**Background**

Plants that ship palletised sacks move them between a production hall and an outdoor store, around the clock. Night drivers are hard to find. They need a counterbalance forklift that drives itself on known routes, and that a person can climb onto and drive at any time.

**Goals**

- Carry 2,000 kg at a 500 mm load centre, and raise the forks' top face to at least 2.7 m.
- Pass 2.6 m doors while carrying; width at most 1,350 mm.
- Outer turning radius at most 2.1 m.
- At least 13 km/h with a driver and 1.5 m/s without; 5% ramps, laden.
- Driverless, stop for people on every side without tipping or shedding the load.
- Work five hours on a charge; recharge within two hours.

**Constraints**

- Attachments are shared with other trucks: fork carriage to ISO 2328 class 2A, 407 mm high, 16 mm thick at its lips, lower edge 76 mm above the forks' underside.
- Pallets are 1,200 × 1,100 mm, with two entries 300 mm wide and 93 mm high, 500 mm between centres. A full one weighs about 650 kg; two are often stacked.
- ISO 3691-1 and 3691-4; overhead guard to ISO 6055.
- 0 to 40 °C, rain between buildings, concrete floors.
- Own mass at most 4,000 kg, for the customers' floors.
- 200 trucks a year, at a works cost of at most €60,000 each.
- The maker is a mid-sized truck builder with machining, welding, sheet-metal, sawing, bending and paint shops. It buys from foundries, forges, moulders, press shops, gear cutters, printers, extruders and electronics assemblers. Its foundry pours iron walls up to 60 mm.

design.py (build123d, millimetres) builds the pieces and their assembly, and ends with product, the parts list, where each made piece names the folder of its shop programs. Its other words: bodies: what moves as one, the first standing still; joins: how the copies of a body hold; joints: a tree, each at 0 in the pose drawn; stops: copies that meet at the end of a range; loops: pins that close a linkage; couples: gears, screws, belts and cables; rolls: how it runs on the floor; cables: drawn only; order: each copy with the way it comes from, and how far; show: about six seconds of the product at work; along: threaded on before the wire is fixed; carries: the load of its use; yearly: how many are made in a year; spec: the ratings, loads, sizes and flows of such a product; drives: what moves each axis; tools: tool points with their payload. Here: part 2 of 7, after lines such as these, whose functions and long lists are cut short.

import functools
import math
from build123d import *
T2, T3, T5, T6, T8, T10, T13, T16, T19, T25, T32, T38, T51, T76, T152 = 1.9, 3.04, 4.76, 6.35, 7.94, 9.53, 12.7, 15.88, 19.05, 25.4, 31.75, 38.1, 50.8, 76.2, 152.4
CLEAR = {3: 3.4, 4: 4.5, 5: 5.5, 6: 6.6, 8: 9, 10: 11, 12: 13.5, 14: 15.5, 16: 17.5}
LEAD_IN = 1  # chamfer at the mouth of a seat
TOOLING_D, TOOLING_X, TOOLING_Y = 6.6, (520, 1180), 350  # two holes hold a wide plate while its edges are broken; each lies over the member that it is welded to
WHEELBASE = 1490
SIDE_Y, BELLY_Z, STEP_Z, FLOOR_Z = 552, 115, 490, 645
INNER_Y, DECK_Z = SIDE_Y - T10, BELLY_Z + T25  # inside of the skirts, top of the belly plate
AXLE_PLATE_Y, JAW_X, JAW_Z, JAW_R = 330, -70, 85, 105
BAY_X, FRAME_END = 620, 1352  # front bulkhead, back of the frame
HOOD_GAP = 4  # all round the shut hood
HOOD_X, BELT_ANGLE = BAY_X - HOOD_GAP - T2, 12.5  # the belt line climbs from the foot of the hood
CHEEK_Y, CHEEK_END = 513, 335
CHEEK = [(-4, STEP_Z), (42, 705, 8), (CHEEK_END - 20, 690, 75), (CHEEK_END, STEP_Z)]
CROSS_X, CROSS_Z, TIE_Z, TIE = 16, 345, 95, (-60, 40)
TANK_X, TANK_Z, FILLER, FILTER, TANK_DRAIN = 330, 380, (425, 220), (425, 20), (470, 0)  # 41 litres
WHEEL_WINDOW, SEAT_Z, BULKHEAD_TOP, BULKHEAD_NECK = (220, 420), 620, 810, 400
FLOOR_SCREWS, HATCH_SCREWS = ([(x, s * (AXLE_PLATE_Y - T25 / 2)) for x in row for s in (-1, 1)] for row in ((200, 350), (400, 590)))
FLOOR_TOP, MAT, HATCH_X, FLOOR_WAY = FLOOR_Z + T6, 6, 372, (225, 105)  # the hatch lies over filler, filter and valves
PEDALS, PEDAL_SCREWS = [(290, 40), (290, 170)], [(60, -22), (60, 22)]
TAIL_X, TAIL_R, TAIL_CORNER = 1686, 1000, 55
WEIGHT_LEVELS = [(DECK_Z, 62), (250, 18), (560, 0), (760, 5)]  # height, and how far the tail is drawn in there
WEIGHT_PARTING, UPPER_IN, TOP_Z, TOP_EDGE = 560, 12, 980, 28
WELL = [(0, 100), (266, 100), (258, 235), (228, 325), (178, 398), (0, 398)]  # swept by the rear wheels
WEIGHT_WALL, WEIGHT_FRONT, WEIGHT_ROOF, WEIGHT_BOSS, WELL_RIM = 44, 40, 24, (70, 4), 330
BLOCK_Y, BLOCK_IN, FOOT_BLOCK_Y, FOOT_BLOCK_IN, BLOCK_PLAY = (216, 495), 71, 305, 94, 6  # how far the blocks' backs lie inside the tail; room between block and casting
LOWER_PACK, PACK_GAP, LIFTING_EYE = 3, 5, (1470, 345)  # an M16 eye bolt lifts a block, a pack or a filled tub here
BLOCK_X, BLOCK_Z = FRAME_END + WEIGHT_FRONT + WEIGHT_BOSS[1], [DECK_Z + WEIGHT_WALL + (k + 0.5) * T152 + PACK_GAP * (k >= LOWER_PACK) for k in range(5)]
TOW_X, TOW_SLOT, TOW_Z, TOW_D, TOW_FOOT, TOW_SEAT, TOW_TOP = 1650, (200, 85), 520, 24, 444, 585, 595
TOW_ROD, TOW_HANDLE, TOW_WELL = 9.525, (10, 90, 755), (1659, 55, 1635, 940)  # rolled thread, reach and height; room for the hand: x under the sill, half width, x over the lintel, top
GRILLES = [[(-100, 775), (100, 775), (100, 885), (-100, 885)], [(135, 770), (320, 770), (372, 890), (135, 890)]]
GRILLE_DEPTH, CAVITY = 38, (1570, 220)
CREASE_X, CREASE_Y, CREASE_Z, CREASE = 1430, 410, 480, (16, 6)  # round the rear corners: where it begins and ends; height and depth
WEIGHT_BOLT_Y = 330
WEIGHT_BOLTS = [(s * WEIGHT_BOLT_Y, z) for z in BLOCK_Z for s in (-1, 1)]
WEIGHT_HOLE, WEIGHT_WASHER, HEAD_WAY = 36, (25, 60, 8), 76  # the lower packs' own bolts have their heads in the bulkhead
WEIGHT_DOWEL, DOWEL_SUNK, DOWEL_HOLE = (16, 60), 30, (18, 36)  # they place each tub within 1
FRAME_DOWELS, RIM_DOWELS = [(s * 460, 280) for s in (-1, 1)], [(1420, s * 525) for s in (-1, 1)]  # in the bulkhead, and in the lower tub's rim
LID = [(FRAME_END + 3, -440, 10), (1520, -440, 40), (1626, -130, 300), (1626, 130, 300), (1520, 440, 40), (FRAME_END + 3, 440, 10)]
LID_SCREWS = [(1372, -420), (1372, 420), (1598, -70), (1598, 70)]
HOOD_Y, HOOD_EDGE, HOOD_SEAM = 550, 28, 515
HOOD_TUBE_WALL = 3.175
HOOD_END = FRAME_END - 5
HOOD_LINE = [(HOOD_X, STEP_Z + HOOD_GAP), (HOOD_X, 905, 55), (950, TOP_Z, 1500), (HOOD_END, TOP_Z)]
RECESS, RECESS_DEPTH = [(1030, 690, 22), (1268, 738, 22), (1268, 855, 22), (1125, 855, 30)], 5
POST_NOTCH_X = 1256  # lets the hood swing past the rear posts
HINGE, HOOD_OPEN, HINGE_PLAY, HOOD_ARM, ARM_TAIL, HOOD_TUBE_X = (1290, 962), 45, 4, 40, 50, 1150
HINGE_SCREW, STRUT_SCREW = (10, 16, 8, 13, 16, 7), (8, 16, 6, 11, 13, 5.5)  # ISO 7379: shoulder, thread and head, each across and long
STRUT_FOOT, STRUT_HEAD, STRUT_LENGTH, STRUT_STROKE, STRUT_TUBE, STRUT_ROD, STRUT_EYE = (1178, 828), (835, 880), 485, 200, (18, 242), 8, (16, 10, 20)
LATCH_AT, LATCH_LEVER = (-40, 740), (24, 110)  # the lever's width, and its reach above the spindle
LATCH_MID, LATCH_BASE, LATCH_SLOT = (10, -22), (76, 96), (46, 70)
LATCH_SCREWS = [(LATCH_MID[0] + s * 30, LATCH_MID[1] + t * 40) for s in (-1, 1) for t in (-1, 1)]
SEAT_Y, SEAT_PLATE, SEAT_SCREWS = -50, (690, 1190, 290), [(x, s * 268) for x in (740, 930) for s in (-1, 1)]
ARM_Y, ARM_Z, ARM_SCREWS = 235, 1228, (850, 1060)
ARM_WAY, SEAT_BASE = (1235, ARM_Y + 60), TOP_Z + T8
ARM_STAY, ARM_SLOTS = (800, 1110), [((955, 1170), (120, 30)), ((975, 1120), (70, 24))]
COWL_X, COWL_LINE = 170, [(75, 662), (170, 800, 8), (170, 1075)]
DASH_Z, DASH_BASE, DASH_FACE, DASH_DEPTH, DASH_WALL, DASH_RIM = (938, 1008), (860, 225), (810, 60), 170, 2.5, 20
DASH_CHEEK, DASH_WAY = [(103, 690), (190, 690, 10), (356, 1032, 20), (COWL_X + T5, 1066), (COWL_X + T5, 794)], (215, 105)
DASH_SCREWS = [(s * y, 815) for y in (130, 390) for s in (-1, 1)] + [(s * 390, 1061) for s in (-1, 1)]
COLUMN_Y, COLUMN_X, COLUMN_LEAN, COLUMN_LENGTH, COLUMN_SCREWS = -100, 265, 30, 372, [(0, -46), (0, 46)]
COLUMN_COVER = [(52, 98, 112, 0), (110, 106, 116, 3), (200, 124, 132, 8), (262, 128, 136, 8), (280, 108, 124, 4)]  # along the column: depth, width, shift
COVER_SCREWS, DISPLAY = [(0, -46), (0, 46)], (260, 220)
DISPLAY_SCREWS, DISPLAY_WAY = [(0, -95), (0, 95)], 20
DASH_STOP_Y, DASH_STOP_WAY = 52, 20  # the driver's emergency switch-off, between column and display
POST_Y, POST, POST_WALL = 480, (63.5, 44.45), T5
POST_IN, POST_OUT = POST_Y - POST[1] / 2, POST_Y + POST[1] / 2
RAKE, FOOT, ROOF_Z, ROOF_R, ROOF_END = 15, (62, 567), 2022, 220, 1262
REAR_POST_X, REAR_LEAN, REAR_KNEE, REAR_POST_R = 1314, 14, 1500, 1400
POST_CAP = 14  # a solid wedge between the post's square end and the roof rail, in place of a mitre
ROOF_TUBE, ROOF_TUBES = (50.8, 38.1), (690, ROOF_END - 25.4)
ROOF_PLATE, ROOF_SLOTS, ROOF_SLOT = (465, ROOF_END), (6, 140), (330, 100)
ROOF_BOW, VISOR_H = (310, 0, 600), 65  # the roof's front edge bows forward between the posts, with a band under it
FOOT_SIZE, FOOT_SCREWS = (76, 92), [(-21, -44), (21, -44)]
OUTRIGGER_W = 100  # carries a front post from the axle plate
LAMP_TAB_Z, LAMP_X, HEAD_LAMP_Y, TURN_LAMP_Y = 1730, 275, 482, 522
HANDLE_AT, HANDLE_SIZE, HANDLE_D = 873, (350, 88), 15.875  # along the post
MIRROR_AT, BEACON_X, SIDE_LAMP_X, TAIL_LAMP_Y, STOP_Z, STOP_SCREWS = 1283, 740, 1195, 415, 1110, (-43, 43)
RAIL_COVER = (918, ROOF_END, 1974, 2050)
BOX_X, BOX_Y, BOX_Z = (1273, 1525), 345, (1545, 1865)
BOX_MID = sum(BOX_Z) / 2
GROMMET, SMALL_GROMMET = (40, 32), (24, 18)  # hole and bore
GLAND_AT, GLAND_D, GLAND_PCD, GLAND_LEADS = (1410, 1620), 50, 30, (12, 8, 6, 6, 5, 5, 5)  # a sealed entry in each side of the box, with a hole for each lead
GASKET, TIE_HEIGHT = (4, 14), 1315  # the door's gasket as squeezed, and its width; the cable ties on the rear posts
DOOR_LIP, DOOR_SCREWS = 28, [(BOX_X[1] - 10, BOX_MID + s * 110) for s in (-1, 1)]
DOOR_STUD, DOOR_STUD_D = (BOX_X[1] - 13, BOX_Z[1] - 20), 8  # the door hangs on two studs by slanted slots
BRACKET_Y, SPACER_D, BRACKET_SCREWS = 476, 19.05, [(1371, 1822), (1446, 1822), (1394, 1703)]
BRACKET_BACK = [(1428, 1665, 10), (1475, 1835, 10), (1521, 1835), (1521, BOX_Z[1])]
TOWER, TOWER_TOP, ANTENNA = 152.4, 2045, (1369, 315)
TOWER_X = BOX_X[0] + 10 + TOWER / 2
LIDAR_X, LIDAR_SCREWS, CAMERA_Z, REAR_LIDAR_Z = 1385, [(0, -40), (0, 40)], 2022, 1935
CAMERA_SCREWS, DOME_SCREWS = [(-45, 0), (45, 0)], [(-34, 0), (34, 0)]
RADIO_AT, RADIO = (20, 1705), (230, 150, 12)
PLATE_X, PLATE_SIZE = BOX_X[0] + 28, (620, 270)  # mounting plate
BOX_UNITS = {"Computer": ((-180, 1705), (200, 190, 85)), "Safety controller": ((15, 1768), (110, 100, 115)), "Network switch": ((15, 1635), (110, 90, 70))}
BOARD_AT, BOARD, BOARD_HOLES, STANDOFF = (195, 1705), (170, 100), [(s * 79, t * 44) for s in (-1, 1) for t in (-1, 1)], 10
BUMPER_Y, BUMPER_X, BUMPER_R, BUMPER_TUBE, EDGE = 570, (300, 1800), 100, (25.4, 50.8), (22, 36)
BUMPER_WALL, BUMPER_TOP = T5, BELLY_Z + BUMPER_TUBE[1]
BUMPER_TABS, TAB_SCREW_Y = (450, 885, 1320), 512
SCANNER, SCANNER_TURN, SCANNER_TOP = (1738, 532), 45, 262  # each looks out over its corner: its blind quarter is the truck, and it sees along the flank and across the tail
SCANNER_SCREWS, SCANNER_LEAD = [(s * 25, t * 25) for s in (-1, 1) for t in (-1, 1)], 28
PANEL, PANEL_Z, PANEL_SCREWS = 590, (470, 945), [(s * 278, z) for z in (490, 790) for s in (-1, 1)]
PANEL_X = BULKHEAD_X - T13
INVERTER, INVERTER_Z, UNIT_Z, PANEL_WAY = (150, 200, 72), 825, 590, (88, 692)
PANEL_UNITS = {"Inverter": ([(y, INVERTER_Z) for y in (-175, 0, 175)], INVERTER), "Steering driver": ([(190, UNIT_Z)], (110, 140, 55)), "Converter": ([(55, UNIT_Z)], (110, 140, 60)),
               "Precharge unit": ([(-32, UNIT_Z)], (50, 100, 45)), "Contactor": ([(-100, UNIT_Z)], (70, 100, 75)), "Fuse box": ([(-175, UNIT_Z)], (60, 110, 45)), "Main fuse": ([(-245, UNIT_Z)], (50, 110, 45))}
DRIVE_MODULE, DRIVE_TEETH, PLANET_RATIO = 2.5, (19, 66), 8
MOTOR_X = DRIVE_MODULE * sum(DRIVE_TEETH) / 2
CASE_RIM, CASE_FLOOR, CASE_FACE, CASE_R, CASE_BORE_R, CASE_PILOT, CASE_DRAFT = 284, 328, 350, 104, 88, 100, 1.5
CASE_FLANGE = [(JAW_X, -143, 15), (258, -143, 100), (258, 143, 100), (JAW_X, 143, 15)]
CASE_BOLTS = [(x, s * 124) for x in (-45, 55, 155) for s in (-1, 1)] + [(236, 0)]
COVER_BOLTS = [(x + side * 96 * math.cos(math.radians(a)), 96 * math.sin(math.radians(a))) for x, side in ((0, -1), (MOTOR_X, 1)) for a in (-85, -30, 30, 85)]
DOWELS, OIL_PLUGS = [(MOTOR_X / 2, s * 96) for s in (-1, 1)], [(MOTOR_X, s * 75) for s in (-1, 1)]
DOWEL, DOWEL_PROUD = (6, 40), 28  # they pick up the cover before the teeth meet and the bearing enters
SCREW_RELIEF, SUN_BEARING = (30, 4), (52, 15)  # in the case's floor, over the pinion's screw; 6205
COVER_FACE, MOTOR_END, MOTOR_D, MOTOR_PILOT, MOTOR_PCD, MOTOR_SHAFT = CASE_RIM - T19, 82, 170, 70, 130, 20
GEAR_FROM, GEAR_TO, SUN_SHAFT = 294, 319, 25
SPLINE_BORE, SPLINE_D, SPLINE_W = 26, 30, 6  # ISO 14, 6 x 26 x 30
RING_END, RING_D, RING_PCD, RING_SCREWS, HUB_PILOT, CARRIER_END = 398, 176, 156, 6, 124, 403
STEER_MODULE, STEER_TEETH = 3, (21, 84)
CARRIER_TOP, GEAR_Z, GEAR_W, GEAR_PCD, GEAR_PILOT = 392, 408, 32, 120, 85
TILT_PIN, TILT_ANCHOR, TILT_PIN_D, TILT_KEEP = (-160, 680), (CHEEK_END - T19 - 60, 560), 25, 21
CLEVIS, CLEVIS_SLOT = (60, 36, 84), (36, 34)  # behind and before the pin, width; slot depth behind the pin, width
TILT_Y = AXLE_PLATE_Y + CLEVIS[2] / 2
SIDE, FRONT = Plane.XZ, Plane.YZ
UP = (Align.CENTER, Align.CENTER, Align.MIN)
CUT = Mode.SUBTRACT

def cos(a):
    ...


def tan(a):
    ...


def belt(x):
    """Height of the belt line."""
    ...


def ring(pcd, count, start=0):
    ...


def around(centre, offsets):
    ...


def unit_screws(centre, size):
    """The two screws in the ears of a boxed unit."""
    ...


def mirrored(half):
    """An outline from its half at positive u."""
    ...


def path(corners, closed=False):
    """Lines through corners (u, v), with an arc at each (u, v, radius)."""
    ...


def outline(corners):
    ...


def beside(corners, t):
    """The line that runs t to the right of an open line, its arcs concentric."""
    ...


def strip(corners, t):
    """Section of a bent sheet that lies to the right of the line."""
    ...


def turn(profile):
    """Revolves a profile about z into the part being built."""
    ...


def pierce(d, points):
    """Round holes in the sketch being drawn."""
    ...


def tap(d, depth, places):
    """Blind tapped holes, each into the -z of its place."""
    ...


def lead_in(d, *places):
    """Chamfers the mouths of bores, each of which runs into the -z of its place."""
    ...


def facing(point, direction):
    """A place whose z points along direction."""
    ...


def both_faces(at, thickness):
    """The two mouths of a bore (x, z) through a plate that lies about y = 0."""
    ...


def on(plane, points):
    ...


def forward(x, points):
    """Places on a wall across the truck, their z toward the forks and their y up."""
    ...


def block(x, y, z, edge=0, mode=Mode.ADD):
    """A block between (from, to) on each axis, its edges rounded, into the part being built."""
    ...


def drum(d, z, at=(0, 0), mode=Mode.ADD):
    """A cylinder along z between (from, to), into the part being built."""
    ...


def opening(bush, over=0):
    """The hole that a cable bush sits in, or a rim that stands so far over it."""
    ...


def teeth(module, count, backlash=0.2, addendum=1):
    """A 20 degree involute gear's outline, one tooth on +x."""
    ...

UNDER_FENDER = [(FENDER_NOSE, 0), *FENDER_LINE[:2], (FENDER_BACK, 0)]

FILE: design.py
def make_step_wall():
    with BuildPart() as wall:
        with BuildSketch(FRONT.offset(CHEEK_END)), Locations((0, (STEP_Z + FLOOR_Z) / 2)):
            Rectangle(CHEEK_Y - AXLE_PLATE_Y, FLOOR_Z - STEP_Z)
        extrude(amount=-T19)
    return wall.part


def make_cheek():
    with BuildPart() as cheek:
        with BuildSketch(SIDE):
            add(outline(CHEEK))
            add(outline(UNDER_FENDER), mode=CUT)
        extrude(amount=T6 / 2, both=True)
    return cheek.part


def foot_plate(hole, thickness, outboard):
    with BuildPart() as plate:
        with BuildSketch(), Locations((0, outboard - FOOT_SIZE[1] / 2)):
            RectangleRounded(*FOOT_SIZE, 6)
        extrude(amount=thickness)
        with Locations(*FOOT_SCREWS):
            Hole(hole / 2)
    return plate.part


def make_post_pad():
    return foot_plate(12, T19, CHEEK_Y - POST_Y)


def make_post_outrigger():
    front, back, inner, outer = -FOOT_SIZE[0] / 2, OUTRIGGER_W - FOOT_SIZE[0] / 2, AXLE_PLATE_Y - POST_Y, CHEEK_Y - POST_Y
    with BuildPart() as outrigger:
        with BuildSketch():
            add(outline([(front, inner), (back, inner), (back, outer), (front, outer)]))
            pierce(12, FOOT_SCREWS)
        extrude(amount=T25 / 2, both=True)
    return outrigger.part


def make_post_foot():
    return foot_plate(CLEAR[12], T13, CHEEK_Y - POST_Y - 3)


def make_tank_wall():
    with BuildPart() as wall:
        with BuildSketch(SIDE):
            add(strip([(TANK_X, DECK_Z), (TANK_X, TANK_Z, 3 * T5), (BAY_X, TANK_Z)], T5))
        extrude(amount=AXLE_PLATE_Y - T25, both=True)
        drum(40, (TANK_Z - 10, TANK_Z), FILLER, CUT)
        drum(70, (TANK_Z - 10, TANK_Z), FILTER, CUT)
    return wall.part


def make_clevis():
    """Fork for a tilt cylinder's eye: the pin lies along y, the mouth looks toward +x."""
    back, front, width = CLEVIS
    deep, gap = CLEVIS_SLOT
    with BuildPart() as clevis:
        with BuildSketch():
            add(outline([(-back, -width / 2), (front, -width / 2), (front, -gap / 2), (-deep, -gap / 2, 6), (-deep, gap / 2, 6), (front, gap / 2), (front, width / 2), (-back, width / 2)]))
        extrude(amount=T76 / 2, both=True)
        with BuildSketch(SIDE):
            Circle(TILT_PIN_D / 2)
        extrude(amount=width, both=True, mode=CUT)
        lead_in(TILT_PIN_D, *both_faces((0, 0), width))
        with Locations(facing((0, -width / 2, TILT_KEEP), (0, -1, 0))):
            Hole(4, width / 2)
    return clevis.part


def floor():
    half = [(CROSS_X, AXLE_PLATE_Y), (150, AXLE_PLATE_Y, 8), (150, CHEEK_Y - 2, 8), (CHEEK_END, CHEEK_Y - 2, 8), (CHEEK_END, AXLE_PLATE_Y, 8), (HATCH_X - 1, AXLE_PLATE_Y)]
    return outline([*half, *[(x, -y, *r) for x, y, *r in half[::-1]]])


def make_floor_plate():
    with BuildPart() as plate:
        with BuildSketch(Plane.XY.offset(FLOOR_Z)):
            add(floor())
            pierce(CLEAR[8], FLOOR_SCREWS)
            pierce(6, [p for pedal in PEDALS for p in around(pedal, PEDAL_SCREWS)])
            pierce(GROMMET[0], [FLOOR_WAY])  # pedal and dash leads
        extrude(amount=T6)
    return plate.part


def make_floor_mat():
    with BuildPart() as mat:
        with BuildSketch(Plane.XY.offset(FLOOR_TOP)):
            add(floor())
            pierce(18, FLOOR_SCREWS)
            with Locations((PEDALS[0][0], FLOOR_WAY[1])):
                RectangleRounded(190, 230, 10, mode=CUT)  # pedals
        extrude(amount=MAT)
    return mat.part


def hatch(z, thickness, hole):
    with BuildPart() as plate:
        with BuildSketch(Plane.XY.offset(z)):
            with Locations(((HATCH_X + HOOD_X) / 2, 0)):
                RectangleRounded(HOOD_X - HATCH_X - 4, 2 * AXLE_PLATE_Y, 4)
            pierce(hole, HATCH_SCREWS)
        extrude(amount=thickness)
    return plate.part


def make_floor_hatch():
    return hatch(FLOOR_Z, T6, CLEAR[8])


def make_hatch_mat():
    return hatch(FLOOR_TOP, MAT, 18)


# ---- counterweight

def tail(z, drawn_in, side, front=FRAME_END):
    """Plan of the counterweight at one height."""
    with BuildSketch() as plan:
        with BuildLine():
            corner = TAIL_X - drawn_in - TAIL_R + math.sqrt(TAIL_R ** 2 - side ** 2)
            Polyline((corner, side), (front, side), (front, -side), (corner, -side))
            ThreePointArc((corner, -side), (TAIL_X - drawn_in, 0), (corner, side))
        make_face()
        fillet([v for v in plan.vertices() if v.X > front + 1 and abs(v.Y) > 1], TAIL_CORNER)
    return Pos(0, 0, z) * plan.face()


def above_belt():
    return Solid.extrude(SIDE.offset(-700) * outline([(1200, belt(1200)), (1800, belt(1800)), (1800, 1200), (1200, 1200)]), (0, -1400, 0))


@functools.cache
def lower_body(front=FRAME_END):
    with BuildPart() as body:
        loft([tail(z, drawn, SIDE_Y - abs(z - WEIGHT_PARTING) * tan(1.1), front) for z, drawn in WEIGHT_LEVELS], ruled=True)
        add(above_belt(), mode=CUT)
    return body.part


@functools.cache
def upper_body(front=FRAME_END):
    low = belt(1200)
    with BuildPart() as body:
        loft([tail(z, UPPER_IN + (z - low) * tan(2), HOOD_Y + 1 - (z - low) * tan(1.1), front) for z in (low, TOP_Z)], ruled=True)
        fillet([e for e in body.edges().group_by(Axis.Z)[-1] if e.center().X > front + 1], TOP_EDGE)
    return body.part


def creases():
    """A shallow groove round each rear corner, parallel to the belt line."""
    high, deep = CREASE
    rise = (TAIL_X - CREASE_X) * tan(BELT_ANGLE)
    with BuildPart() as grooves:
        with BuildSketch(SIDE.offset(CREASE_Y)):
            add(outline([(CREASE_X, CREASE_Z, 5), (TAIL_X, CREASE_Z + rise), (TAIL_X, CREASE_Z + rise + high), (CREASE_X, CREASE_Z + high, 5)]))
        extrude(amount=SIDE_Y - CREASE_Y + 10)
        mirror(about=Plane.XZ)
        loft([tail(z, drawn + deep, SIDE_Y - deep - (WEIGHT_PARTING - z) * tan(1.1)) for z, drawn in WEIGHT_LEVELS[1:3]], ruled=True, mode=CUT)
    return grooves.part


def weight_bosses(bolts):
    """Seats for the blocks, on the back of a counterweight's front wall."""
    with BuildPart() as bosses:
        with BuildSketch(FRONT.offset(BLOCK_X)), Locations(*bolts):
            Circle(WEIGHT_BOSS[0] / 2)
        extrude(amount=-WEIGHT_FRONT / 2)
    return bosses.part


def wheel_well(profile):
    """Round about the steering axis, and open toward the front."""
    with BuildPart() as well:
        add(Pos(WHEELBASE, 0, 0) * Solid.revolve(SIDE * outline(profile), 360, Axis.Z))
        with BuildSketch(FRONT.offset(WHEELBASE)):
            add(outline(mirrored([(r - 3, z) for r, z in profile[1:-1]])))
        extrude(amount=FRAME_END - WHEELBASE - 60)
    return well.part


@functools.cache
def lower_room():
    """Room for the blocks, the rear wheels and the steering gear, and the tow slot."""
    with BuildPart() as room:
        loft([tail(z, drawn + WEIGHT_WALL, BLOCK_Y[1] + BLOCK_PLAY, FRAME_END + WEIGHT_FRONT) for z, drawn in WEIGHT_LEVELS], ruled=True)
        split(bisect_by=Plane.XY.offset(DECK_Z + WEIGHT_WALL))
        add(wheel_well([WELL[0], *[(r + WEIGHT_FRONT - 2, z) for r, z in WELL[1:3]], (WELL[3][0] + WEIGHT_FRONT, WELL_RIM), (0, WELL_RIM)]), mode=CUT)
        add(weight_bosses(WEIGHT_BOLTS[:6]), mode=CUT)
        drum(TOW_D + 20, (350, TOW_Z), (TOW_X, 0), CUT)
        drum(TOW_D + 40, (TOW_Z, 780), (TOW_X, 0), CUT)
        with Locations((FRAME_END, 0, WELL_RIM)):
            Box(120, 2 * CAVITY[1], 450, align=UP)
        add(wheel_well(WELL))
        with BuildSketch(FRONT.offset(TOW_X - 50)), Locations((0, TOW_Z)):
            RectangleRounded(*TOW_SLOT, 15)
        extrude(amount=140)
        add(creases())
        drum(TOW_D + 3, (350, TOW_SEAT), (TOW_X, 0))
        drum(TOW_D + 14, (TOW_SEAT, 760), (TOW_X, 0))
    return room.part


def make_lower_weight():
    with BuildPart() as weight:
        add(lower_body())
        add(lower_room(), mode=CUT)
        with Locations(*forward(FRAME_END, WEIGHT_BOLTS[:6])):
            Hole(WEIGHT_HOLE / 2, BLOCK_X - FRAME_END)
        with Locations(*forward(FRAME_END, FRAME_DOWELS)):
            Hole(DOWEL_HOLE[0] / 2, WEIGHT_FRONT + 1)
        for x, y in RIM_DOWELS:
            drum(WEIGHT_DOWEL[0], (belt(x) - DOWEL_SUNK, belt(x) + 5), (x, y), CUT)
    return weight.part


@functools.cache
def upper_room():
    """Room for the blocks, cable room under the lid, and the three windows; the middle one lets the air out, and a hand in to the tow pin."""
    recess = TAIL_X - UPPER_IN - GRILLE_DEPTH - 7
    with BuildPart() as room:
        extrude(tail(600, BLOCK_IN - BLOCK_PLAY, BLOCK_Y[1] + BLOCK_PLAY, FRAME_END + WEIGHT_FRONT), TOP_Z - WEIGHT_ROOF - 600, dir=(0, 0, 1))
        add(weight_bosses(WEIGHT_BOLTS[6:]), mode=CUT)
        with BuildSketch(Plane.XY.offset(600)):
            add(outline([(FRAME_END - 60, -CAVITY[1]), (CAVITY[0], -CAVITY[1], 30), (CAVITY[0], CAVITY[1], 30), (FRAME_END - 60, CAVITY[1])]))
        extrude(amount=TOP_Z - 600 + 40)
        with BuildSketch(FRONT.offset(CAVITY[0] - 10)):
            add(outline([(*c, 12) for c in GRILLES[0]]))
        extrude(amount=170)
        with BuildPart() as sides:
            with BuildSketch(FRONT.offset(1500)):
                for s in (-1, 1):
                    add(outline([(s * y, z, 12) for y, z in GRILLES[1]]))
            extrude(amount=230)
            drum(2 * TAIL_R, (700, 950), (recess - TAIL_R, 0), CUT)
        sill, half, lintel, top = TOW_WELL
        for x, low, high in ((sill, 600, GRILLES[0][0][1] + 20), (lintel, GRILLES[0][2][1] - 20, top)):
            with BuildSketch(Plane.XY.offset(low)):
                add(outline([(CAVITY[0] - 10, -half), (x, -half, 25), (x, half, 25), (CAVITY[0] - 10, half)]))
            extrude(amount=high - low)
    return room.part


def make_upper_weight():
    with BuildPart() as weight:
        add(upper_body())
        add(above_belt(), mode=Mode.INTERSECT)
        add(upper_room(), mode=CUT)
        with Locations(*forward(FRAME_END, WEIGHT_BOLTS[6:])):
            Hole(WEIGHT_HOLE / 2, BLOCK_X - FRAME_END)
        tap(8, 16, [(x, y, TOP_Z) for x, y in LID_SCREWS])
        for s, (x, y) in zip((-1, 1), RIM_DOWELS):
            drum(DOWEL_HOLE[0], (belt(x) - 5, belt(x) + DOWEL_HOLE[1]), (x, y), CUT)
            drum(16, (TOP_Z - WEIGHT_ROOF - 1, TOP_Z), (LIFTING_EYE[0], s * LIFTING_EYE[1]), CUT)
    return weight.part


def make_weight_block(inner=BLOCK_Y[0], drawn_in=BLOCK_IN):
    with BuildPart() as block:
        extrude(tail(0, drawn_in, BLOCK_Y[1], BLOCK_X), T152 / 2, both=True)
        split(bisect_by=SIDE.offset(-inner), keep=Keep.BOTTOM)
        tap(24, 48, forward(BLOCK_X, [(WEIGHT_BOLT_Y, 0)]))
        tap(16, 30, [facing((*LIFTING_EYE, s * T152 / 2), (0, 0, s)) for s in (-1, 1)])
    return block.part


def make_foot_block():
    """The lowest block of a stack, beside the wheel well."""
    return make_weight_block(FOOT_BLOCK_Y, FOOT_BLOCK_IN)


def make_weight_lid():
    with BuildPart() as lid:
        with BuildSketch(Plane.XY.offset(TOP_Z)):
            add(outline(LID))
            pierce(CLEAR[8], LID_SCREWS)
        extrude(amount=T3)
    return lid.part


# Its handle lifts it clear of the slot, until its head meets the upper counterweight; its weight drops it.
TOW_PIN = [(0, TOW_FOOT), (TOW_D / 2, TOW_FOOT, 2), (TOW_D / 2, TOW_SEAT), (17, TOW_SEAT, 0.5), (17, TOW_TOP, 1.5), (0, TOW_TOP)]
TOW_THREAD, TOW_LIFT = 19, belt(TOW_WELL[0]) - TOW_TOP  # the handle is screwed home like a stud, with threadlocker
TOW_HANDLE_LINE = [(0, TOW_TOP - TOW_THREAD), (0, TOW_HANDLE[2], 2.5 * TOW_HANDLE[0]), (-TOW_HANDLE[1], TOW_HANDLE[2])]


def make_tow_pin():
    with BuildPart() as pin:
        turn(TOW_PIN)
        tap(TOW_HANDLE[0], TOW_THREAD, [(0, 0, TOW_TOP)])
    return pin.part


def make_tow_handle():
    with BuildPart() as handle:
        with BuildSketch(Plane.XY.offset(TOW_HANDLE_LINE[0][1])):
            Circle(TOW_ROD / 2)
        sweep(path=SIDE * path(TOW_HANDLE_LINE))
        drum(TOW_HANDLE[0], (TOW_TOP - TOW_THREAD, TOW_TOP + 3))
    return handle.part


# ---- hood, seat and dash

def make_hood_top():
    with BuildPart() as hood:
        with BuildSketch(SIDE):
            add(strip(HOOD_LINE, T2))
        extrude(amount=HOOD_SEAM, both=True)
        with BuildSketch(FRONT.offset(HOOD_X - 1)):
            add(outline(mirrored([(AXLE_PLATE_Y + HOOD_GAP, STEP_Z), (AXLE_PLATE_Y + HOOD_GAP, FLOOR_TOP + MAT + HOOD_GAP, 4)])))
            with Locations((LATCH_AT[0] - LATCH_MID[0], LATCH_AT[1] + LATCH_MID[1])):
                RectangleRounded(*LATCH_SLOT, 3)
            with Locations(*[(LATCH_AT[0] - u, LATCH_AT[1] + v) for u, v in LATCH_SCREWS]):
                Circle(CLEAR[5] / 2)
        extrude(amount=5, mode=CUT)
        with BuildSketch(Plane.XY.offset(TOP_Z - 5)):
            with Locations(*[(HOOD_END, s * POST_Y) for s in (-1, 1)]):
                RectangleRounded(2 * (HOOD_END - POST_NOTCH_X), POST[1] + 2 * HOOD_GAP, 3)
            with Locations((HOOD_END, -380), (HOOD_END, 380)):
                SlotOverall(80, 40)  # open to the rear: the hood swings and leaves the posts' cables in place
            with Locations(ARM_WAY):
                Circle(GROMMET[0] / 2)
        extrude(amount=10, mode=CUT)
    return hood.part


def hood_form(skin, beyond=0):
    """The solid that the right hood side is pressed over (skin = T2) or into (skin = 0), carried on past the trimmed edges."""
    line = beside([(HOOD_X, STEP_Z - 60 - beyond), *HOOD_LINE[1:3], (HOOD_END + 30 + beyond, TOP_Z)], skin)
    face_y = HOOD_Y - skin
    with BuildPart() as form:
        with BuildSketch(SIDE.offset(-face_y)):
            add(outline([*line, (line[-1][0], line[0][1])]))
        extrude(amount=face_y - HOOD_SEAM + beyond + 5)
        rim = form.faces().sort_by(Axis.Y)[-1].edges()
        fillet([e for e in rim if e.center().Z > line[0][1] + 1 and e.center().X < line[-1][0] - 1], HOOD_EDGE - skin)
        slope = 30  # flanks of the embossed recess
        mouth = Face(outline(RECESS).outer_wire().offset_2d(skin * tan(slope / 2) + 1 / tan(slope)))
        bottom = Face(outline(RECESS).outer_wire().offset_2d(skin * tan(slope / 2) - RECESS_DEPTH / tan(slope)))
        loft([SIDE.offset(-face_y - 1) * mouth, SIDE.offset(RECESS_DEPTH - face_y) * bottom], ruled=True, mode=CUT)
    return form.part


def make_right_hood_side():
    with BuildPart() as side:
        add(hood_form(0))
        add(hood_form(T2, 10), mode=CUT)
        with BuildSketch(SIDE.offset(-HOOD_SEAM)):
            add(outline([(HOOD_X - 9, belt(HOOD_X - 9) + HOOD_GAP), (HOOD_END, belt(HOOD_END) + HOOD_GAP), (HOOD_END, TOP_Z + 9), (HOOD_X - 9, TOP_Z + 9)]))
        extrude(amount=-50, mode=Mode.INTERSECT)
    return side.part


def make_left_hood_side():
    with BuildPart() as side:
        add(mirror(make_right_hood_side(), Plane.XZ, mode=Mode.PRIVATE))
    return side.part


HINGE_FACE = POST_IN - T16
ARM_FACE = HINGE_FACE - HINGE_PLAY
HOOD_STOP = (Pos(HINGE[0], 0, HINGE[1]) * Rot(0, HOOD_OPEN, 0) * Pos(ARM_TAIL - 8, 0, TOP_Z - T2 - HOOD_ARM - HINGE[1] - HINGE_SCREW[0] / 2)).position  # where the arm's tail comes down


def make_hood_arm():
    """Lies under the hood from the hinge forward, and stands on the front bulkhead."""
    with BuildPart() as arm:
        with BuildSketch(SIDE):
            add(strip(beside([(HOOD_X, FLOOR_Z), *HOOD_LINE[1:3], (HINGE[0] + ARM_TAIL, TOP_Z)], T2), HOOD_ARM))
            pierce(HINGE_SCREW[0] + 0.2, [HINGE])
        extrude(amount=T8 / 2, both=True)
    return arm.part


def make_hood_tube():
    with BuildPart() as cross:
        extrude(SIDE * tube(BUMPER_TUBE[::-1], HOOD_TUBE_WALL), ARM_FACE - T8, both=True)
    return cross.part


def make_strut_lug():
    x, z = STRUT_HEAD
    with BuildPart() as lug:
        with BuildSketch(SIDE):
            add(outline([(x - 14, z - 14, 13), (x + 14, z - 14, 13), (x + 14, z + 46, 4), (x - 34, z + 40, 4)]))
            pierce(STRUT_SCREW[2], [STRUT_HEAD])
        extrude(amount=T16 / 2, both=True)
    return lug.part


def make_hinge_plate():
    (x, z), (nose, low) = HINGE, STRUT_FOOT
    with BuildPart() as plate:
        with BuildSketch(SIDE):
            add(outline([(x + 40, low - 30, 8), (x + 40, z - 30, 8), (x + 5, z + 13, 12), (x - 10, z + 13, 12), (nose - 16, low + 10, 14), (nose - 16, low - 16, 14)]))
            pierce(HINGE_SCREW[2], [HINGE, (HOOD_STOP.X, HOOD_STOP.Z)])
            pierce(STRUT_SCREW[2], [STRUT_FOOT])
        extrude(amount=T16 / 2, both=True)
    return plate.part


def make_seat_plate():
    front, back, half = SEAT_PLATE
    foot = HOOD_LINE[1][1] + (front + T8 - HOOD_X) * (TOP_Z - HOOD_LINE[1][1]) / (HOOD_LINE[2][0] - HOOD_X)  # on the hood's slope
    with BuildPart() as plate:
        with BuildSketch(SIDE):
            add(strip([(front, foot), (front, SEAT_BASE, 2.2 * T8), (back, SEAT_BASE)], T8))
        extrude(amount=half + 10, both=True)
        with Locations(*[(x, y, TOP_Z) for x, y in SEAT_SCREWS]):
            Hole(4, 10)
    return plate.part


def make_armrest_stay():
    x0, x1 = ARM_STAY
    with BuildPart() as stay:
        with BuildSketch(FRONT.offset(x0)):
            add(strip([(0, SEAT_BASE), (0, ARM_Z, 2.5 * T6), (85, ARM_Z)], T6))
        extrude(amount=x1 - x0)
        with BuildSketch(SIDE):
            for centre, size in ARM_SLOTS:
                with Locations(centre):
                    SlotOverall(*size)
        extrude(amount=-T6, mode=CUT)
        with Locations(*[(x, 55, ARM_Z) for x in ARM_SCREWS]):
            Hole(CLEAR[8] / 2, 10)
    return stay.part


def make_cowl():
    with BuildPart() as cowl:
        with BuildSketch(SIDE):
            add(strip(COWL_LINE, T5))
        extrude(amount=POST_IN, both=True)
        slope = Plane((*COWL_LINE[0][:1], 0, COWL_LINE[0][1]), x_dir=(0, 1, 0), z_dir=(COWL_LINE[1][1] - COWL_LINE[0][1], 0, COWL_LINE[0][0] - COWL_X))
        with BuildSketch(slope):
            with Locations((-TILT_Y - 45, 0), (TILT_Y + 45, 0)):
                RectangleRounded(170, 80, 10)  # tilt cylinders
            with Locations((-POST_IN, 0), (POST_IN, 0)):
                RectangleRounded(84, 280, 10)  # foot bolts
        extrude(amount=10, both=True, mode=CUT)
        with BuildSketch(FRONT.offset(COWL_X)), Locations(*DASH_SCREWS):
            Circle(2.5)
        extrude(amount=T5, mode=CUT)
    return cowl.part


def make_dash_cheek():
    with BuildPart() as cheek:
        with BuildSketch(SIDE):
            add(outline(DASH_CHEEK))
        extrude(amount=T3 / 2, both=True)
    return cheek.part


DASH_X = COWL_X + T5
DASH_SLOPE = math.degrees(math.atan((DASH_Z[0] + DASH_BASE[1] / 2 - DASH_Z[1] - DASH_FACE[1] / 2) / DASH_DEPTH))


def dash_top(x, y):
    """A place on the dash's top face."""
    return Pos(x, y, DASH_Z[0] + DASH_BASE[1] / 2 - (x - DASH_X) * tan(DASH_SLOPE)) * Rot(0, DASH_SLOPE, 0)


def dash_underside(x, y):
    low = DASH_Z[0] - DASH_BASE[1] / 2
    rise = (DASH_Z[1] - DASH_FACE[1] / 2 - low) / DASH_DEPTH
    return facing((x, y, low + (x - DASH_X) * rise), (rise, 0, -1))


def dash_form(wall, below=0):
    """The dash's body, drawn in by wall and carried on below its rim."""
    bottoms = [z - size[1] / 2 for z, size in zip(DASH_Z, (DASH_BASE, DASH_FACE))]
    tops = [z + size[1] / 2 for z, size in zip(DASH_Z, (DASH_BASE, DASH_FACE))]
    sides = [DASH_BASE[0] / 2, DASH_FACE[0] / 2]
    at = lambda ends, depth, inward: ends[0] + (ends[1] - ends[0]) * depth / DASH_DEPTH + inward * wall * math.hypot(1, (ends[1] - ends[0]) / DASH_DEPTH)
    with BuildPart() as form:
        for depth in (-below, DASH_DEPTH - wall):
            with BuildSketch(FRONT.offset(DASH_X + depth)):
                add(outline(mirrored([(at(sides, depth, -1), at(bottoms, depth, 1)), (at(sides, depth, -1), at(tops, depth, -1))])))
        loft(ruled=True)
        fillet([e for e in form.edges() if e.center().X > DASH_X + 1], 24 - wall)
    return form.part


def make_dash():
    with BuildPart() as dash:
        add(dash_form(0))
        with BuildSketch(FRONT.offset(DASH_X)), Locations((0, DASH_Z[0])):
            Rectangle(DASH_BASE[0] + 2 * DASH_RIM, DASH_BASE[1] + 2 * DASH_RIM)
        extrude(amount=DASH_WALL)
        fillet(dash.faces().filter_by(FRONT).group_by(Axis.X)[1][0].inner_wires()[0].edges(), 2)
        add(dash_form(DASH_WALL, 5), mode=CUT)
        with Locations(*on(FRONT.offset(DASH_X), DASH_SCREWS)):
            Hole(CLEAR[5] / 2, 4)
        with Locations(*[dash_top(COLUMN_X, COLUMN_Y) * Pos(*p) for p in COLUMN_SCREWS]):
            Hole(8.5, 6)  # for the steel spacers that take the screws' force
        with Locations(dash_top(*DISPLAY)):
            Hole(DISPLAY_WAY / 2, 6)
            with Locations(*DISPLAY_SCREWS):
                Hole(CLEAR[5] / 2, 6)
        with Locations(dash_top(COLUMN_X, COLUMN_Y)):
            Hole(10, 6)
        with Locations(dash_top(COLUMN_X, DASH_STOP_Y)):
            Hole(DASH_STOP_WAY / 2, 6)
            with Locations(*[(0, y) for y in STOP_SCREWS]):
                Hole(CLEAR[5] / 2, 6)
        with Locations(dash_underside(*DASH_WAY)):
            Hole(12.5, 6)
    return dash.part


def make_column_bracket():
    """Lies under the dash's top, in the frame of dash_top at the column."""
    with BuildPart() as bracket:
        with BuildSketch(Plane.XY.offset(-DASH_WALL)):
            reach = (COLUMN_X - DASH_X) / cos(DASH_SLOPE) - (DASH_WALL + T10) * tan(DASH_SLOPE)
            display = ((DISPLAY[0] - COLUMN_X) / cos(DASH_SLOPE), DISPLAY[1] - COLUMN_Y)
            add(outline([(-reach, -110), (35, -70, 15), (35, display[1] + 110, 15), (-reach, display[1] + 130)]))
            pierce(8, COLUMN_SCREWS)
            pierce(DISPLAY_WAY, [display])
            pierce(5, around(display, DISPLAY_SCREWS))
            pierce(20, [(0, 0)])
            pierce(DASH_STOP_WAY, [(0, DASH_STOP_Y - COLUMN_Y)])
            pierce(5, [(0, DASH_STOP_Y - COLUMN_Y + y) for y in STOP_SCREWS])
        extrude(amount=-T10)
    return bracket.part


def make_column_cover():
    """Along the column's axis, open toward the dash."""
    wall = 2.4
    with BuildPart() as cover:
        for inset, mode in ((0, Mode.ADD), (wall, CUT)):
            for k, (z, deep, wide, shift) in enumerate(COLUMN_COVER):
                with BuildSketch(Plane.XY.offset(z - inset * (k in (0, len(COLUMN_COVER) - 1)))), Locations((shift, 0)):
                    RectangleRounded(deep - 2 * inset, wide - 2 * inset, 30 - inset)
            loft(ruled=True, mode=mode)
        drum(44, (270, 290), mode=CUT)
        for at in COVER_SCREWS:
            drum(CLEAR[5], (270, 290), at, CUT)
    return cover.part


# ---- overhead guard

FRONT_POST_LINE = [FOOT, (FOOT[0] + (ROOF_Z - FOOT[1]) * tan(RAKE), ROOF_Z, ROOF_R), (ROOF_END, ROOF_Z)]
REAR_FOOT_Z = SEAT_Z + T19 + T13
REAR_TOP_Z = ROOF_Z - POST[0] / 2 - POST_CAP * cos(REAR_LEAN)
REAR_POST_LINE = [(REAR_POST_X, REAR_FOOT_Z), (REAR_POST_X, REAR_KNEE, REAR_POST_R), (REAR_POST_X - (REAR_TOP_Z - REAR_KNEE) * tan(REAR_LEAN), REAR_TOP_Z)]


def front_post(y):
    """Foot of a front post, z along it."""
    return Pos(FOOT[0], y, FOOT[1]) * Rot(0, RAKE, 0)


def tube(size, wall):
    with BuildSketch() as section:
        RectangleRounded(*size, 1.5 * wall)
        RectangleRounded(size[0] - 2 * wall, size[1] - 2 * wall, 0.5 * wall, mode=CUT)
    return section.face()

def make_front_post():
    with BuildPart() as post:
        sweep(front_post(0) * tube(POST, POST_WALL), SIDE * path(FRONT_POST_LINE))
        with Locations(*[facing((BEACON_X, s * POST[1] / 2, ROOF_Z), (0, s, 0)) for s in (-1, 1)], *[front_post(0) * facing((0, s * POST[1] / 2, MIRROR_AT), (0, s, 0)) for s in (-1, 1)]):
            Hole(CLEAR[8] / 2, 8)
    return post.part


def make_rear_post():
    with BuildPart() as post:
        sweep(Pos(REAR_POST_X, 0, REAR_FOOT_Z) * tube(POST, POST_WALL), SIDE * path(REAR_POST_LINE))
        with Locations(*[facing((REAR_POST_X, s * POST[1] / 2, STOP_Z + z), (0, s, 0)) for z in STOP_SCREWS for s in (-1, 1)]):
            Hole(2.5, 8)
    return post.part


def make_post_cap():
    """Lies flat on the rear post's end and flat under the roof rail, and is welded all round to both."""
    half = POST[0] / 2
    with BuildPart() as cap:
        with BuildSketch(SIDE):
            add(outline([(-half, 0), (half, 0), (half, POST_CAP - half * tan(REAR_LEAN)), (-half, POST_CAP + half * tan(REAR_LEAN))]))
        extrude(amount=POST[1] / 2, both=True)
    return cap.part


def make_roof_tube():
    with BuildPart() as cross:
        extrude(SIDE * tube(ROOF_TUBE, T5), POST_IN, both=True)
    return cross.part


def make_rear_roof_tube():
    with BuildPart() as cross:
        add(make_roof_tube())
        with Locations(*[facing((t * ROOF_TUBE[0] / 2, s * TAIL_LAMP_Y, 0), (t, 0, 0)) for s in (-1, 1) for t in (-1, 1)]):
            Hole(CLEAR[8] / 2, 8)
    return cross.part


VISOR_LINE = [(ROOF_PLATE[0], -POST_IN), ROOF_BOW, (ROOF_PLATE[0], POST_IN)]


def make_roof_visor():
    with BuildPart() as visor:
        with BuildSketch():
            add(strip(VISOR_LINE, T5))
        extrude(amount=-VISOR_H)
    return visor.part


def make_roof_plate():
    x0, x1 = ROOF_PLATE
    with BuildPart() as roof:
        with BuildSketch():
            add(outline([*VISOR_LINE, (x1, POST_IN), (x1, -POST_IN)]))
            with Locations((ROOF_TUBES[0] + 45 + ROOF_SLOT[0] / 2, 0)), GridLocations(0, ROOF_SLOTS[1], 1, ROOF_SLOTS[0]):
                RectangleRounded(*ROOF_SLOT, 20, mode=CUT)
            with Locations((x0 + 117, 0)), GridLocations(0, ROOF_SLOTS[1], 1, ROOF_SLOTS[0]):
                RectangleRounded(120, ROOF_SLOT[1], 20, mode=CUT)
            pierce(TOOLING_D, [(ROOF_TUBES[0], s * TOOLING_Y) for s in (-1, 1)])  # over the cross tube
        extrude(amount=T5)
    return roof.part


def make_rail_cover():
    x0, x1, z0, z1 = RAIL_COVER
    with BuildPart() as cover:
        with BuildSketch(SIDE):
            add(outline([(x0, z0 + 22, 4), (x1 - 130, z0 + 22, 20), (x1 - 110, z0, 10), (x1, z0, 4), (x1, z1 - 4, 4), (x0, z1 - 4, 4)]))
            pierce(8, [(SIDE_LAMP_X, ROOF_Z - 6)])
        extrude(amount=T10 / 2, both=True)
    return cover.part


def make_lamp_tab():
    back = FOOT[0] + (LAMP_TAB_Z - T10 / 2 - FOOT[1]) * tan(RAKE) - POST[0] / 2 / cos(RAKE)
    with BuildPart() as tab:
        with BuildSketch():
            add(outline([(LAMP_X - 25, -18, 10), (back, -18), (back, POST[1] / 2), (back + 35, POST[1] / 2), (back + 35, POST[1] / 2 + 10, 5), (LAMP_X + 25, 60, 10), (LAMP_X - 25, 60, 10)]))
            pierce(8, [(LAMP_X, HEAD_LAMP_Y - POST_Y), (LAMP_X - 5, TURN_LAMP_Y - POST_Y)])
        extrude(amount=T10 / 2, both=True)
    return tab.part


HANDLE_LINE = [(0, 0), (HANDLE_SIZE[1], 0, 2.5 * HANDLE_D), (HANDLE_SIZE[1], HANDLE_SIZE[0], 2.5 * HANDLE_D), (0, HANDLE_SIZE[0])]


def make_grab_handle():
    with BuildPart() as handle:
        with BuildSketch(FRONT):
            Circle(HANDLE_D / 2)
        sweep(path=SIDE * path(HANDLE_LINE))
    return handle.part


# ---- control box and bumper

def make_box_bracket():
    edge = lambda z: (REAR_POST_X - (z - REAR_KNEE) * tan(REAR_LEAN) + POST[0] / 2 / cos(REAR_LEAN), z)  # along the post
    with BuildPart() as bracket:
        with BuildSketch(SIDE):
            add(outline([edge(BRACKET_BACK[0][1]), *BRACKET_BACK, edge(BOX_Z[1])]))
            pierce(CLEAR[8], BRACKET_SCREWS)
        extrude(amount=T6 / 2, both=True)
    return bracket.part


def make_box_spacer():
    length = BRACKET_Y - T6 / 2 - BOX_Y
    with BuildPart() as spacer:
        Cylinder(SPACER_D / 2, length, align=UP)
        tap(8, 18, [(0, 0, length)])
    return spacer.part


def make_box_shell():
    with BuildPart() as shell:
        with BuildSketch(SIDE):
            add(strip([(BOX_X[1], BOX_Z[0]), (BOX_X[0], BOX_Z[0], 2 * T2), (BOX_X[0], BOX_Z[1], 2 * T2), (BOX_X[1], BOX_Z[1])], T2))
        extrude(amount=BOX_Y - T5, both=True)
        top = (BOX_Z[1] - 5, BOX_Z[1])
        drum(90, top, (TOWER_X, 0), CUT)
        for s in (-1, 1):
            drum(CLEAR[16], top, (ANTENNA[0], s * ANTENNA[1]), CUT)
    return shell.part


def make_box_side():
    with BuildPart() as side:
        with BuildSketch(SIDE):
            add(outline([(BOX_X[1], BOX_Z[0]), (BOX_X[0], BOX_Z[0], 2 * T2), (BOX_X[0], BOX_Z[1], 2 * T2), (BOX_X[1], BOX_Z[1])]))
            pierce(5, DOOR_SCREWS)
            pierce(GLAND_D + 0.5, [GLAND_AT])
        extrude(amount=T5 / 2, both=True)
    return side.part


def make_box_door():
    x, y = BOX_X[1] + GASKET[0] + T3, BOX_Y + T3
    with BuildPart() as door:
        with BuildSketch(Plane.XY.offset(BOX_Z[0])):
            add(strip([(x - DOOR_LIP - 8, y), (x, y, 2.3 * T3), (x, -y, 2.3 * T3), (x - DOOR_LIP - 8, -y)], T3))
        extrude(amount=BOX_Z[1] - BOX_Z[0])
        with BuildSketch(SIDE):
            with Locations(*DOOR_SCREWS):
                Circle(CLEAR[5] / 2)
            with Locations(Pos(*DOOR_STUD) * Rot(0, 0, 45) * Pos(-DOOR_LIP / 2, 0)):
                SlotCenterToCenter(DOOR_LIP, DOOR_STUD_D + 0.4)
        extrude(amount=y, both=True, mode=CUT)
        with BuildSketch(FRONT.offset(x)):
            with Locations(*unit_screws(RADIO_AT, RADIO)):
                Circle(CLEAR[5] / 2)
            with Locations(RADIO_AT):
                Circle(15)
        extrude(amount=-T3, mode=CUT)
    return door.part


def make_door_gasket():
    thick, wide = GASKET
    with BuildPart() as gasket:
        with BuildSketch(Plane.XY.offset(BOX_Z[0])):
            add(outline([(BOX_X[1], -BOX_Y), (BOX_X[1] + thick, -BOX_Y, 1.3 * T3), (BOX_X[1] + thick, BOX_Y, 1.3 * T3), (BOX_X[1], BOX_Y)]))
        extrude(amount=BOX_Z[1] - BOX_Z[0])
        block((BOX_X[1] - 1, BOX_X[1] + thick + 1), (wide - BOX_Y, BOX_Y - wide), (BOX_Z[0] + wide, BOX_Z[1] - wide), mode=CUT)
    return gasket.part


def make_mounting_plate():
    wide, high = PLATE_SIZE
    with BuildPart() as plate:
        with BuildSketch(Plane.XY.offset(BOX_MID - high / 2)):
            add(strip([(BOX_X[0] + T2, wide / 2), (PLATE_X, wide / 2, 2.1 * T5), (PLATE_X, -wide / 2, 2.1 * T5), (BOX_X[0] + T2, -wide / 2)], T5))
        extrude(amount=high)
        with BuildSketch(FRONT.offset(PLATE_X)):
            with Locations(*[p for unit in BOX_UNITS.values() for p in unit_screws(*unit)]):
                Circle(2.5)
            with Locations(*around(BOARD_AT, BOARD_HOLES)):
                Circle(1.5)
        extrude(amount=-T5, mode=CUT)
    return plate.part


def make_tower():
    with BuildPart() as tower:
        extrude(Plane.XY.offset(BOX_Z[1]) * tube((TOWER, TOWER), T5), TOWER_TOP - BOX_Z[1])
        with BuildSketch(FRONT.offset(TOWER / 2)):
            for z, holes in ((CAMERA_Z, CAMERA_SCREWS), (REAR_LIDAR_Z, DOME_SCREWS)):
                with Locations((0, z)):
                    Circle(8)  # the sensor's plug
                    with Locations(*holes):
                        Circle(2.5)
        extrude(amount=-T5, mode=CUT)
    return tower.part


def make_tower_cap():
    with BuildPart() as cap:
        with BuildSketch(Plane.XY.offset(TOWER_TOP)):
            with Locations((16, 0)):
                RectangleRounded(TOWER + 32, TOWER, 1.5 * T5)
            pierce(5, around((LIDAR_X - TOWER_X, 0), LIDAR_SCREWS))
            pierce(16, [(LIDAR_X - TOWER_X, 0)])
        extrude(amount=T5)
    return cap.part


def make_stop_board():
    with BuildPart() as board:
        with BuildSketch():
            Rectangle(*BOARD)
            pierce(3.2, BOARD_HOLES)
        extrude(amount=1.6)
    return board.part


BUMPER_LINE = [(BUMPER_X[0], -BUMPER_Y), (BUMPER_X[1], -BUMPER_Y, BUMPER_R), (BUMPER_X[1], BUMPER_Y, BUMPER_R), (BUMPER_X[0], BUMPER_Y)]
BUMPER_START = Plane((*BUMPER_LINE[0], (BELLY_Z + BUMPER_TOP) / 2), x_dir=(0, 1, 0), z_dir=(1, 0, 0))


def bumper_path():
    return Pos(0, 0, BUMPER_START.origin.Z) * path(BUMPER_LINE)


def make_bumper():
    with BuildPart() as bumper:
        sweep(BUMPER_START * tube(BUMPER_TUBE, BUMPER_WALL), bumper_path())
    return bumper.part


def make_safety_edge():
    deep, high = EDGE
    face = -BUMPER_TUBE[0] / 2
    with BuildPart() as edge:
        sweep(BUMPER_START * outline([(face, -high / 2), (face, high / 2), (face - deep, high / 2, 15), (face - deep, -high / 2, 15)]), bumper_path())
    return edge.part


def make_tube_plug():
    """Its shank runs along +z."""
    with BuildPart() as plug:
        extrude(Face(tube(BUMPER_TUBE, BUMPER_WALL).outer_wire()), -4, (0, 0, 1))
        with BuildSketch():
            RectangleRounded(*(size - 2 * BUMPER_WALL + 0.08 for size in BUMPER_TUBE), BUMPER_WALL / 2)  # its ribs as squeezed
        extrude(amount=14)
    return plug.part


def make_bumper_tab():
    with BuildPart() as tab:
        with BuildSketch():
            with Locations((0, (BUMPER_Y + 6 - TAB_SCREW_Y - 22) / 2)):
                RectangleRounded(60, BUMPER_Y + 6 - TAB_SCREW_Y + 22, 6)
            pierce(CLEAR[10], [(0, 0)])
        extrude(amount=-T10)
    return tab.part


def make_corner_plate():
    x, y = BUMPER_X[1] + 4, BUMPER_Y + 4
    with BuildPart() as plate:
        with BuildSketch():
            add(outline([(x - 175, y, 4), (x, y, BUMPER_R + 4), (x, y - 175, 4), (x - 60, y - 175, 10), (x - 175, y - 60, 10)]))
        extrude(amount=T5 / 2, both=True)
    return plate.part


def make_scanner_hood():
    with BuildPart() as hood:
        with BuildSketch(SIDE):
            add(strip([(-52, BUMPER_TOP + T5), (-52, SCANNER_TOP + T5, 2.1 * T5), (52, SCANNER_TOP + T5, 2.1 * T5), (52, SCANNER_TOP - 34)], T5))
        extrude(amount=44, both=True)
        for at in SCANNER_SCREWS:
            drum(CLEAR[5], (SCANNER_TOP, SCANNER_TOP + T5), at, CUT)
        with BuildSketch(FRONT.offset(-52)), Locations((0, SCANNER_TOP - SCANNER_LEAD)):
            Circle(8)
        extrude(amount=T5, mode=CUT)
    return hood.part


def make_controller_panel():
    with BuildPart() as panel:
        with BuildSketch(FRONT.offset(PANEL_X)):
            add(outline(mirrored([(PANEL / 2, z, 8) for z in PANEL_Z])))
            pierce(CLEAR[8], PANEL_SCREWS)
            pierce(6, [p for centres, size in PANEL_UNITS.values() for centre in centres for p in unit_screws(centre, size)])
            add(Pos(*PANEL_WAY) * opening("Panel bush"), mode=CUT)
        extrude(amount=T13)
    return panel.part


# ---- front drive: z runs outward along the axle, from the truck's middle

def stadium(r):
    return outline([(-r, -r, r), (MOTOR_X + r, -r, r), (MOTOR_X + r, r, r), (-r, r, r)])


def gear_case_blank(stock=0):
    """The gear case as cast, with stock on its three faces."""
    flange = CASE_FACE - AXLE_PLATE_Y
    with BuildPart() as case:
        for way in (1, -1):
            extrude(Pos(0, 0, AXLE_PLATE_Y + flange / 2) * outline(CASE_FLANGE), way * (flange / 2 + stock), taper=CASE_DRAFT)
            extrude(Pos(0, 0, AXLE_PLATE_Y + flange / 2) * stadium(CASE_R), flange / 2 + stock if way > 0 else CASE_RIM - stock - AXLE_PLATE_Y - flange / 2, taper=CASE_DRAFT)
        extrude(Pos(0, 0, CASE_RIM - 4) * stadium(CASE_BORE_R + 1.5), CASE_FLOOR - CASE_RIM + 4, taper=2, mode=CUT)
        fillet(case.edges().filter_by_position(Axis.Z, CASE_FLOOR - 0.1, CASE_FLOOR + 0.1), 3)
    return case.part


def make_gear_case():
    with BuildPart() as case:
        add(gear_case_blank())
        drum(CASE_PILOT, (CASE_RIM, CASE_FACE), mode=CUT)
        lead_in(CASE_PILOT, (0, 0, CASE_FACE))
        drum(SCREW_RELIEF[0], (CASE_FLOOR, CASE_FLOOR + SCREW_RELIEF[1]), (MOTOR_X, 0), CUT)
        with Locations(*[(x, y, CASE_FACE) for x, y in CASE_BOLTS]):
            Hole(CLEAR[16] / 2, 21)
        for at in ring(RING_PCD, RING_SCREWS):
            drum(CLEAR[10], (AXLE_PLATE_Y, CASE_FACE), at, CUT)
            drum(18, (CASE_FLOOR - 4, AXLE_PLATE_Y), at, CUT)
        tap(6, 15, [facing((x, y, CASE_RIM), (0, 0, -1)) for x, y in COVER_BOLTS])
        for dowel, plug in zip(DOWELS, OIL_PLUGS):
            drum(DOWEL[0], (CASE_RIM, CASE_RIM + DOWEL[1] - DOWEL_PROUD + 2), dowel, CUT)
            drum(12, (CASE_FLOOR - 4, CASE_FACE), plug, CUT)
    return case.part


def make_case_cover():
    with BuildPart() as cover:
        extrude(Pos(0, 0, COVER_FACE) * stadium(CASE_R - 0.5), T19)
        drum(MOTOR_PILOT, (COVER_FACE, CASE_RIM), (MOTOR_X, 0), CUT)
        drum(SUN_BEARING[0], (CASE_RIM - SUN_BEARING[1], CASE_RIM), mode=CUT)
        drum(SUN_BEARING[0] - 8, (CASE_RIM - SUN_BEARING[1] - 1, CASE_RIM), mode=CUT)
        lead_in(SUN_BEARING[0], (0, 0, CASE_RIM))
        lead_in(MOTOR_PILOT, facing((MOTOR_X, 0, COVER_FACE), (0, 0, -1)))
        with Locations(*[(x, y, CASE_RIM) for x, y in COVER_BOLTS]):
            Hole(CLEAR[6] / 2)
        with Locations(*[(x, y, CASE_RIM) for x, y in around((MOTOR_X, 0), ring(MOTOR_PCD, 4, 45))]):
            Hole(CLEAR[8] / 2)
        for at in DOWELS:
            drum(DOWEL[0], (COVER_FACE, CASE_RIM), at, CUT)
    return cover.part


def keyway(shaft, width, rise, z):
    block((0, shaft / 2 + rise), (-width / 2, width / 2), z, mode=CUT)


def key_seat(shaft, width, depth, z):
    with BuildSketch(FRONT.offset(shaft / 2 - depth)) as seat, Locations((0, sum(z) / 2)):
        SlotOverall(z[1] - z[0], width, rotation=90)
    extrude(seat.sketch, depth + 1, mode=CUT)


def splines(z, mode=Mode.ADD):
    """Six straight splines on a shaft, or their grooves in a hub."""
    across, wide = (SPLINE_D, SPLINE_W) if mode == CUT else (SPLINE_D - 0.6, SPLINE_W - 0.03)
    for a in (0, 60, 120):
        add(Rot(0, 0, a) * Solid.make_box(across, wide, z[1] - z[0], Plane((-across / 2, -wide / 2, z[0]))), mode=mode)


def gear_blank(module, count, bore, z):
    return [(bore / 2, z[0], 0.5), (module * (count / 2 + 1), z[0]), (module * (count / 2 + 1), z[1], LEAD_IN), (bore / 2, z[1], 0.5)]


DRIVE_PINION = gear_blank(DRIVE_MODULE, DRIVE_TEETH[0], MOTOR_SHAFT, (GEAR_FROM - 1, GEAR_TO - 1))
DRIVE_GEAR = gear_blank(DRIVE_MODULE, DRIVE_TEETH[1], SPLINE_BORE, (GEAR_FROM, GEAR_TO))
DRIVE_GEAR[:1] = [(SPLINE_BORE / 2, CASE_RIM, 0.5), (16.5, CASE_RIM), (16.5, CASE_RIM + 1), (21, CASE_RIM + 1), (21, GEAR_FROM)]
STEER_PINION = gear_blank(STEER_MODULE, STEER_TEETH[0], SPLINE_BORE, (GEAR_Z - 1, GEAR_Z + GEAR_W + 1))
STEER_GEAR = gear_blank(STEER_MODULE, STEER_TEETH[1], GEAR_PILOT, (GEAR_Z, GEAR_Z + GEAR_W))


def toothed(module, count):
    extrude(teeth(module, count), 600, mode=Mode.INTERSECT)


def make_drive_pinion():
    with BuildPart() as pinion:
        turn(DRIVE_PINION)
        toothed(DRIVE_MODULE, DRIVE_TEETH[0])
        keyway(MOTOR_SHAFT, 6, 2.8, (CASE_RIM, AXLE_PLATE_Y))
    return pinion.part


def make_drive_gear():
    with BuildPart() as gear:
        turn(DRIVE_GEAR)
        toothed(DRIVE_MODULE, DRIVE_TEETH[1])
        splines((CASE_RIM, AXLE_PLATE_Y), CUT)
    return gear.part
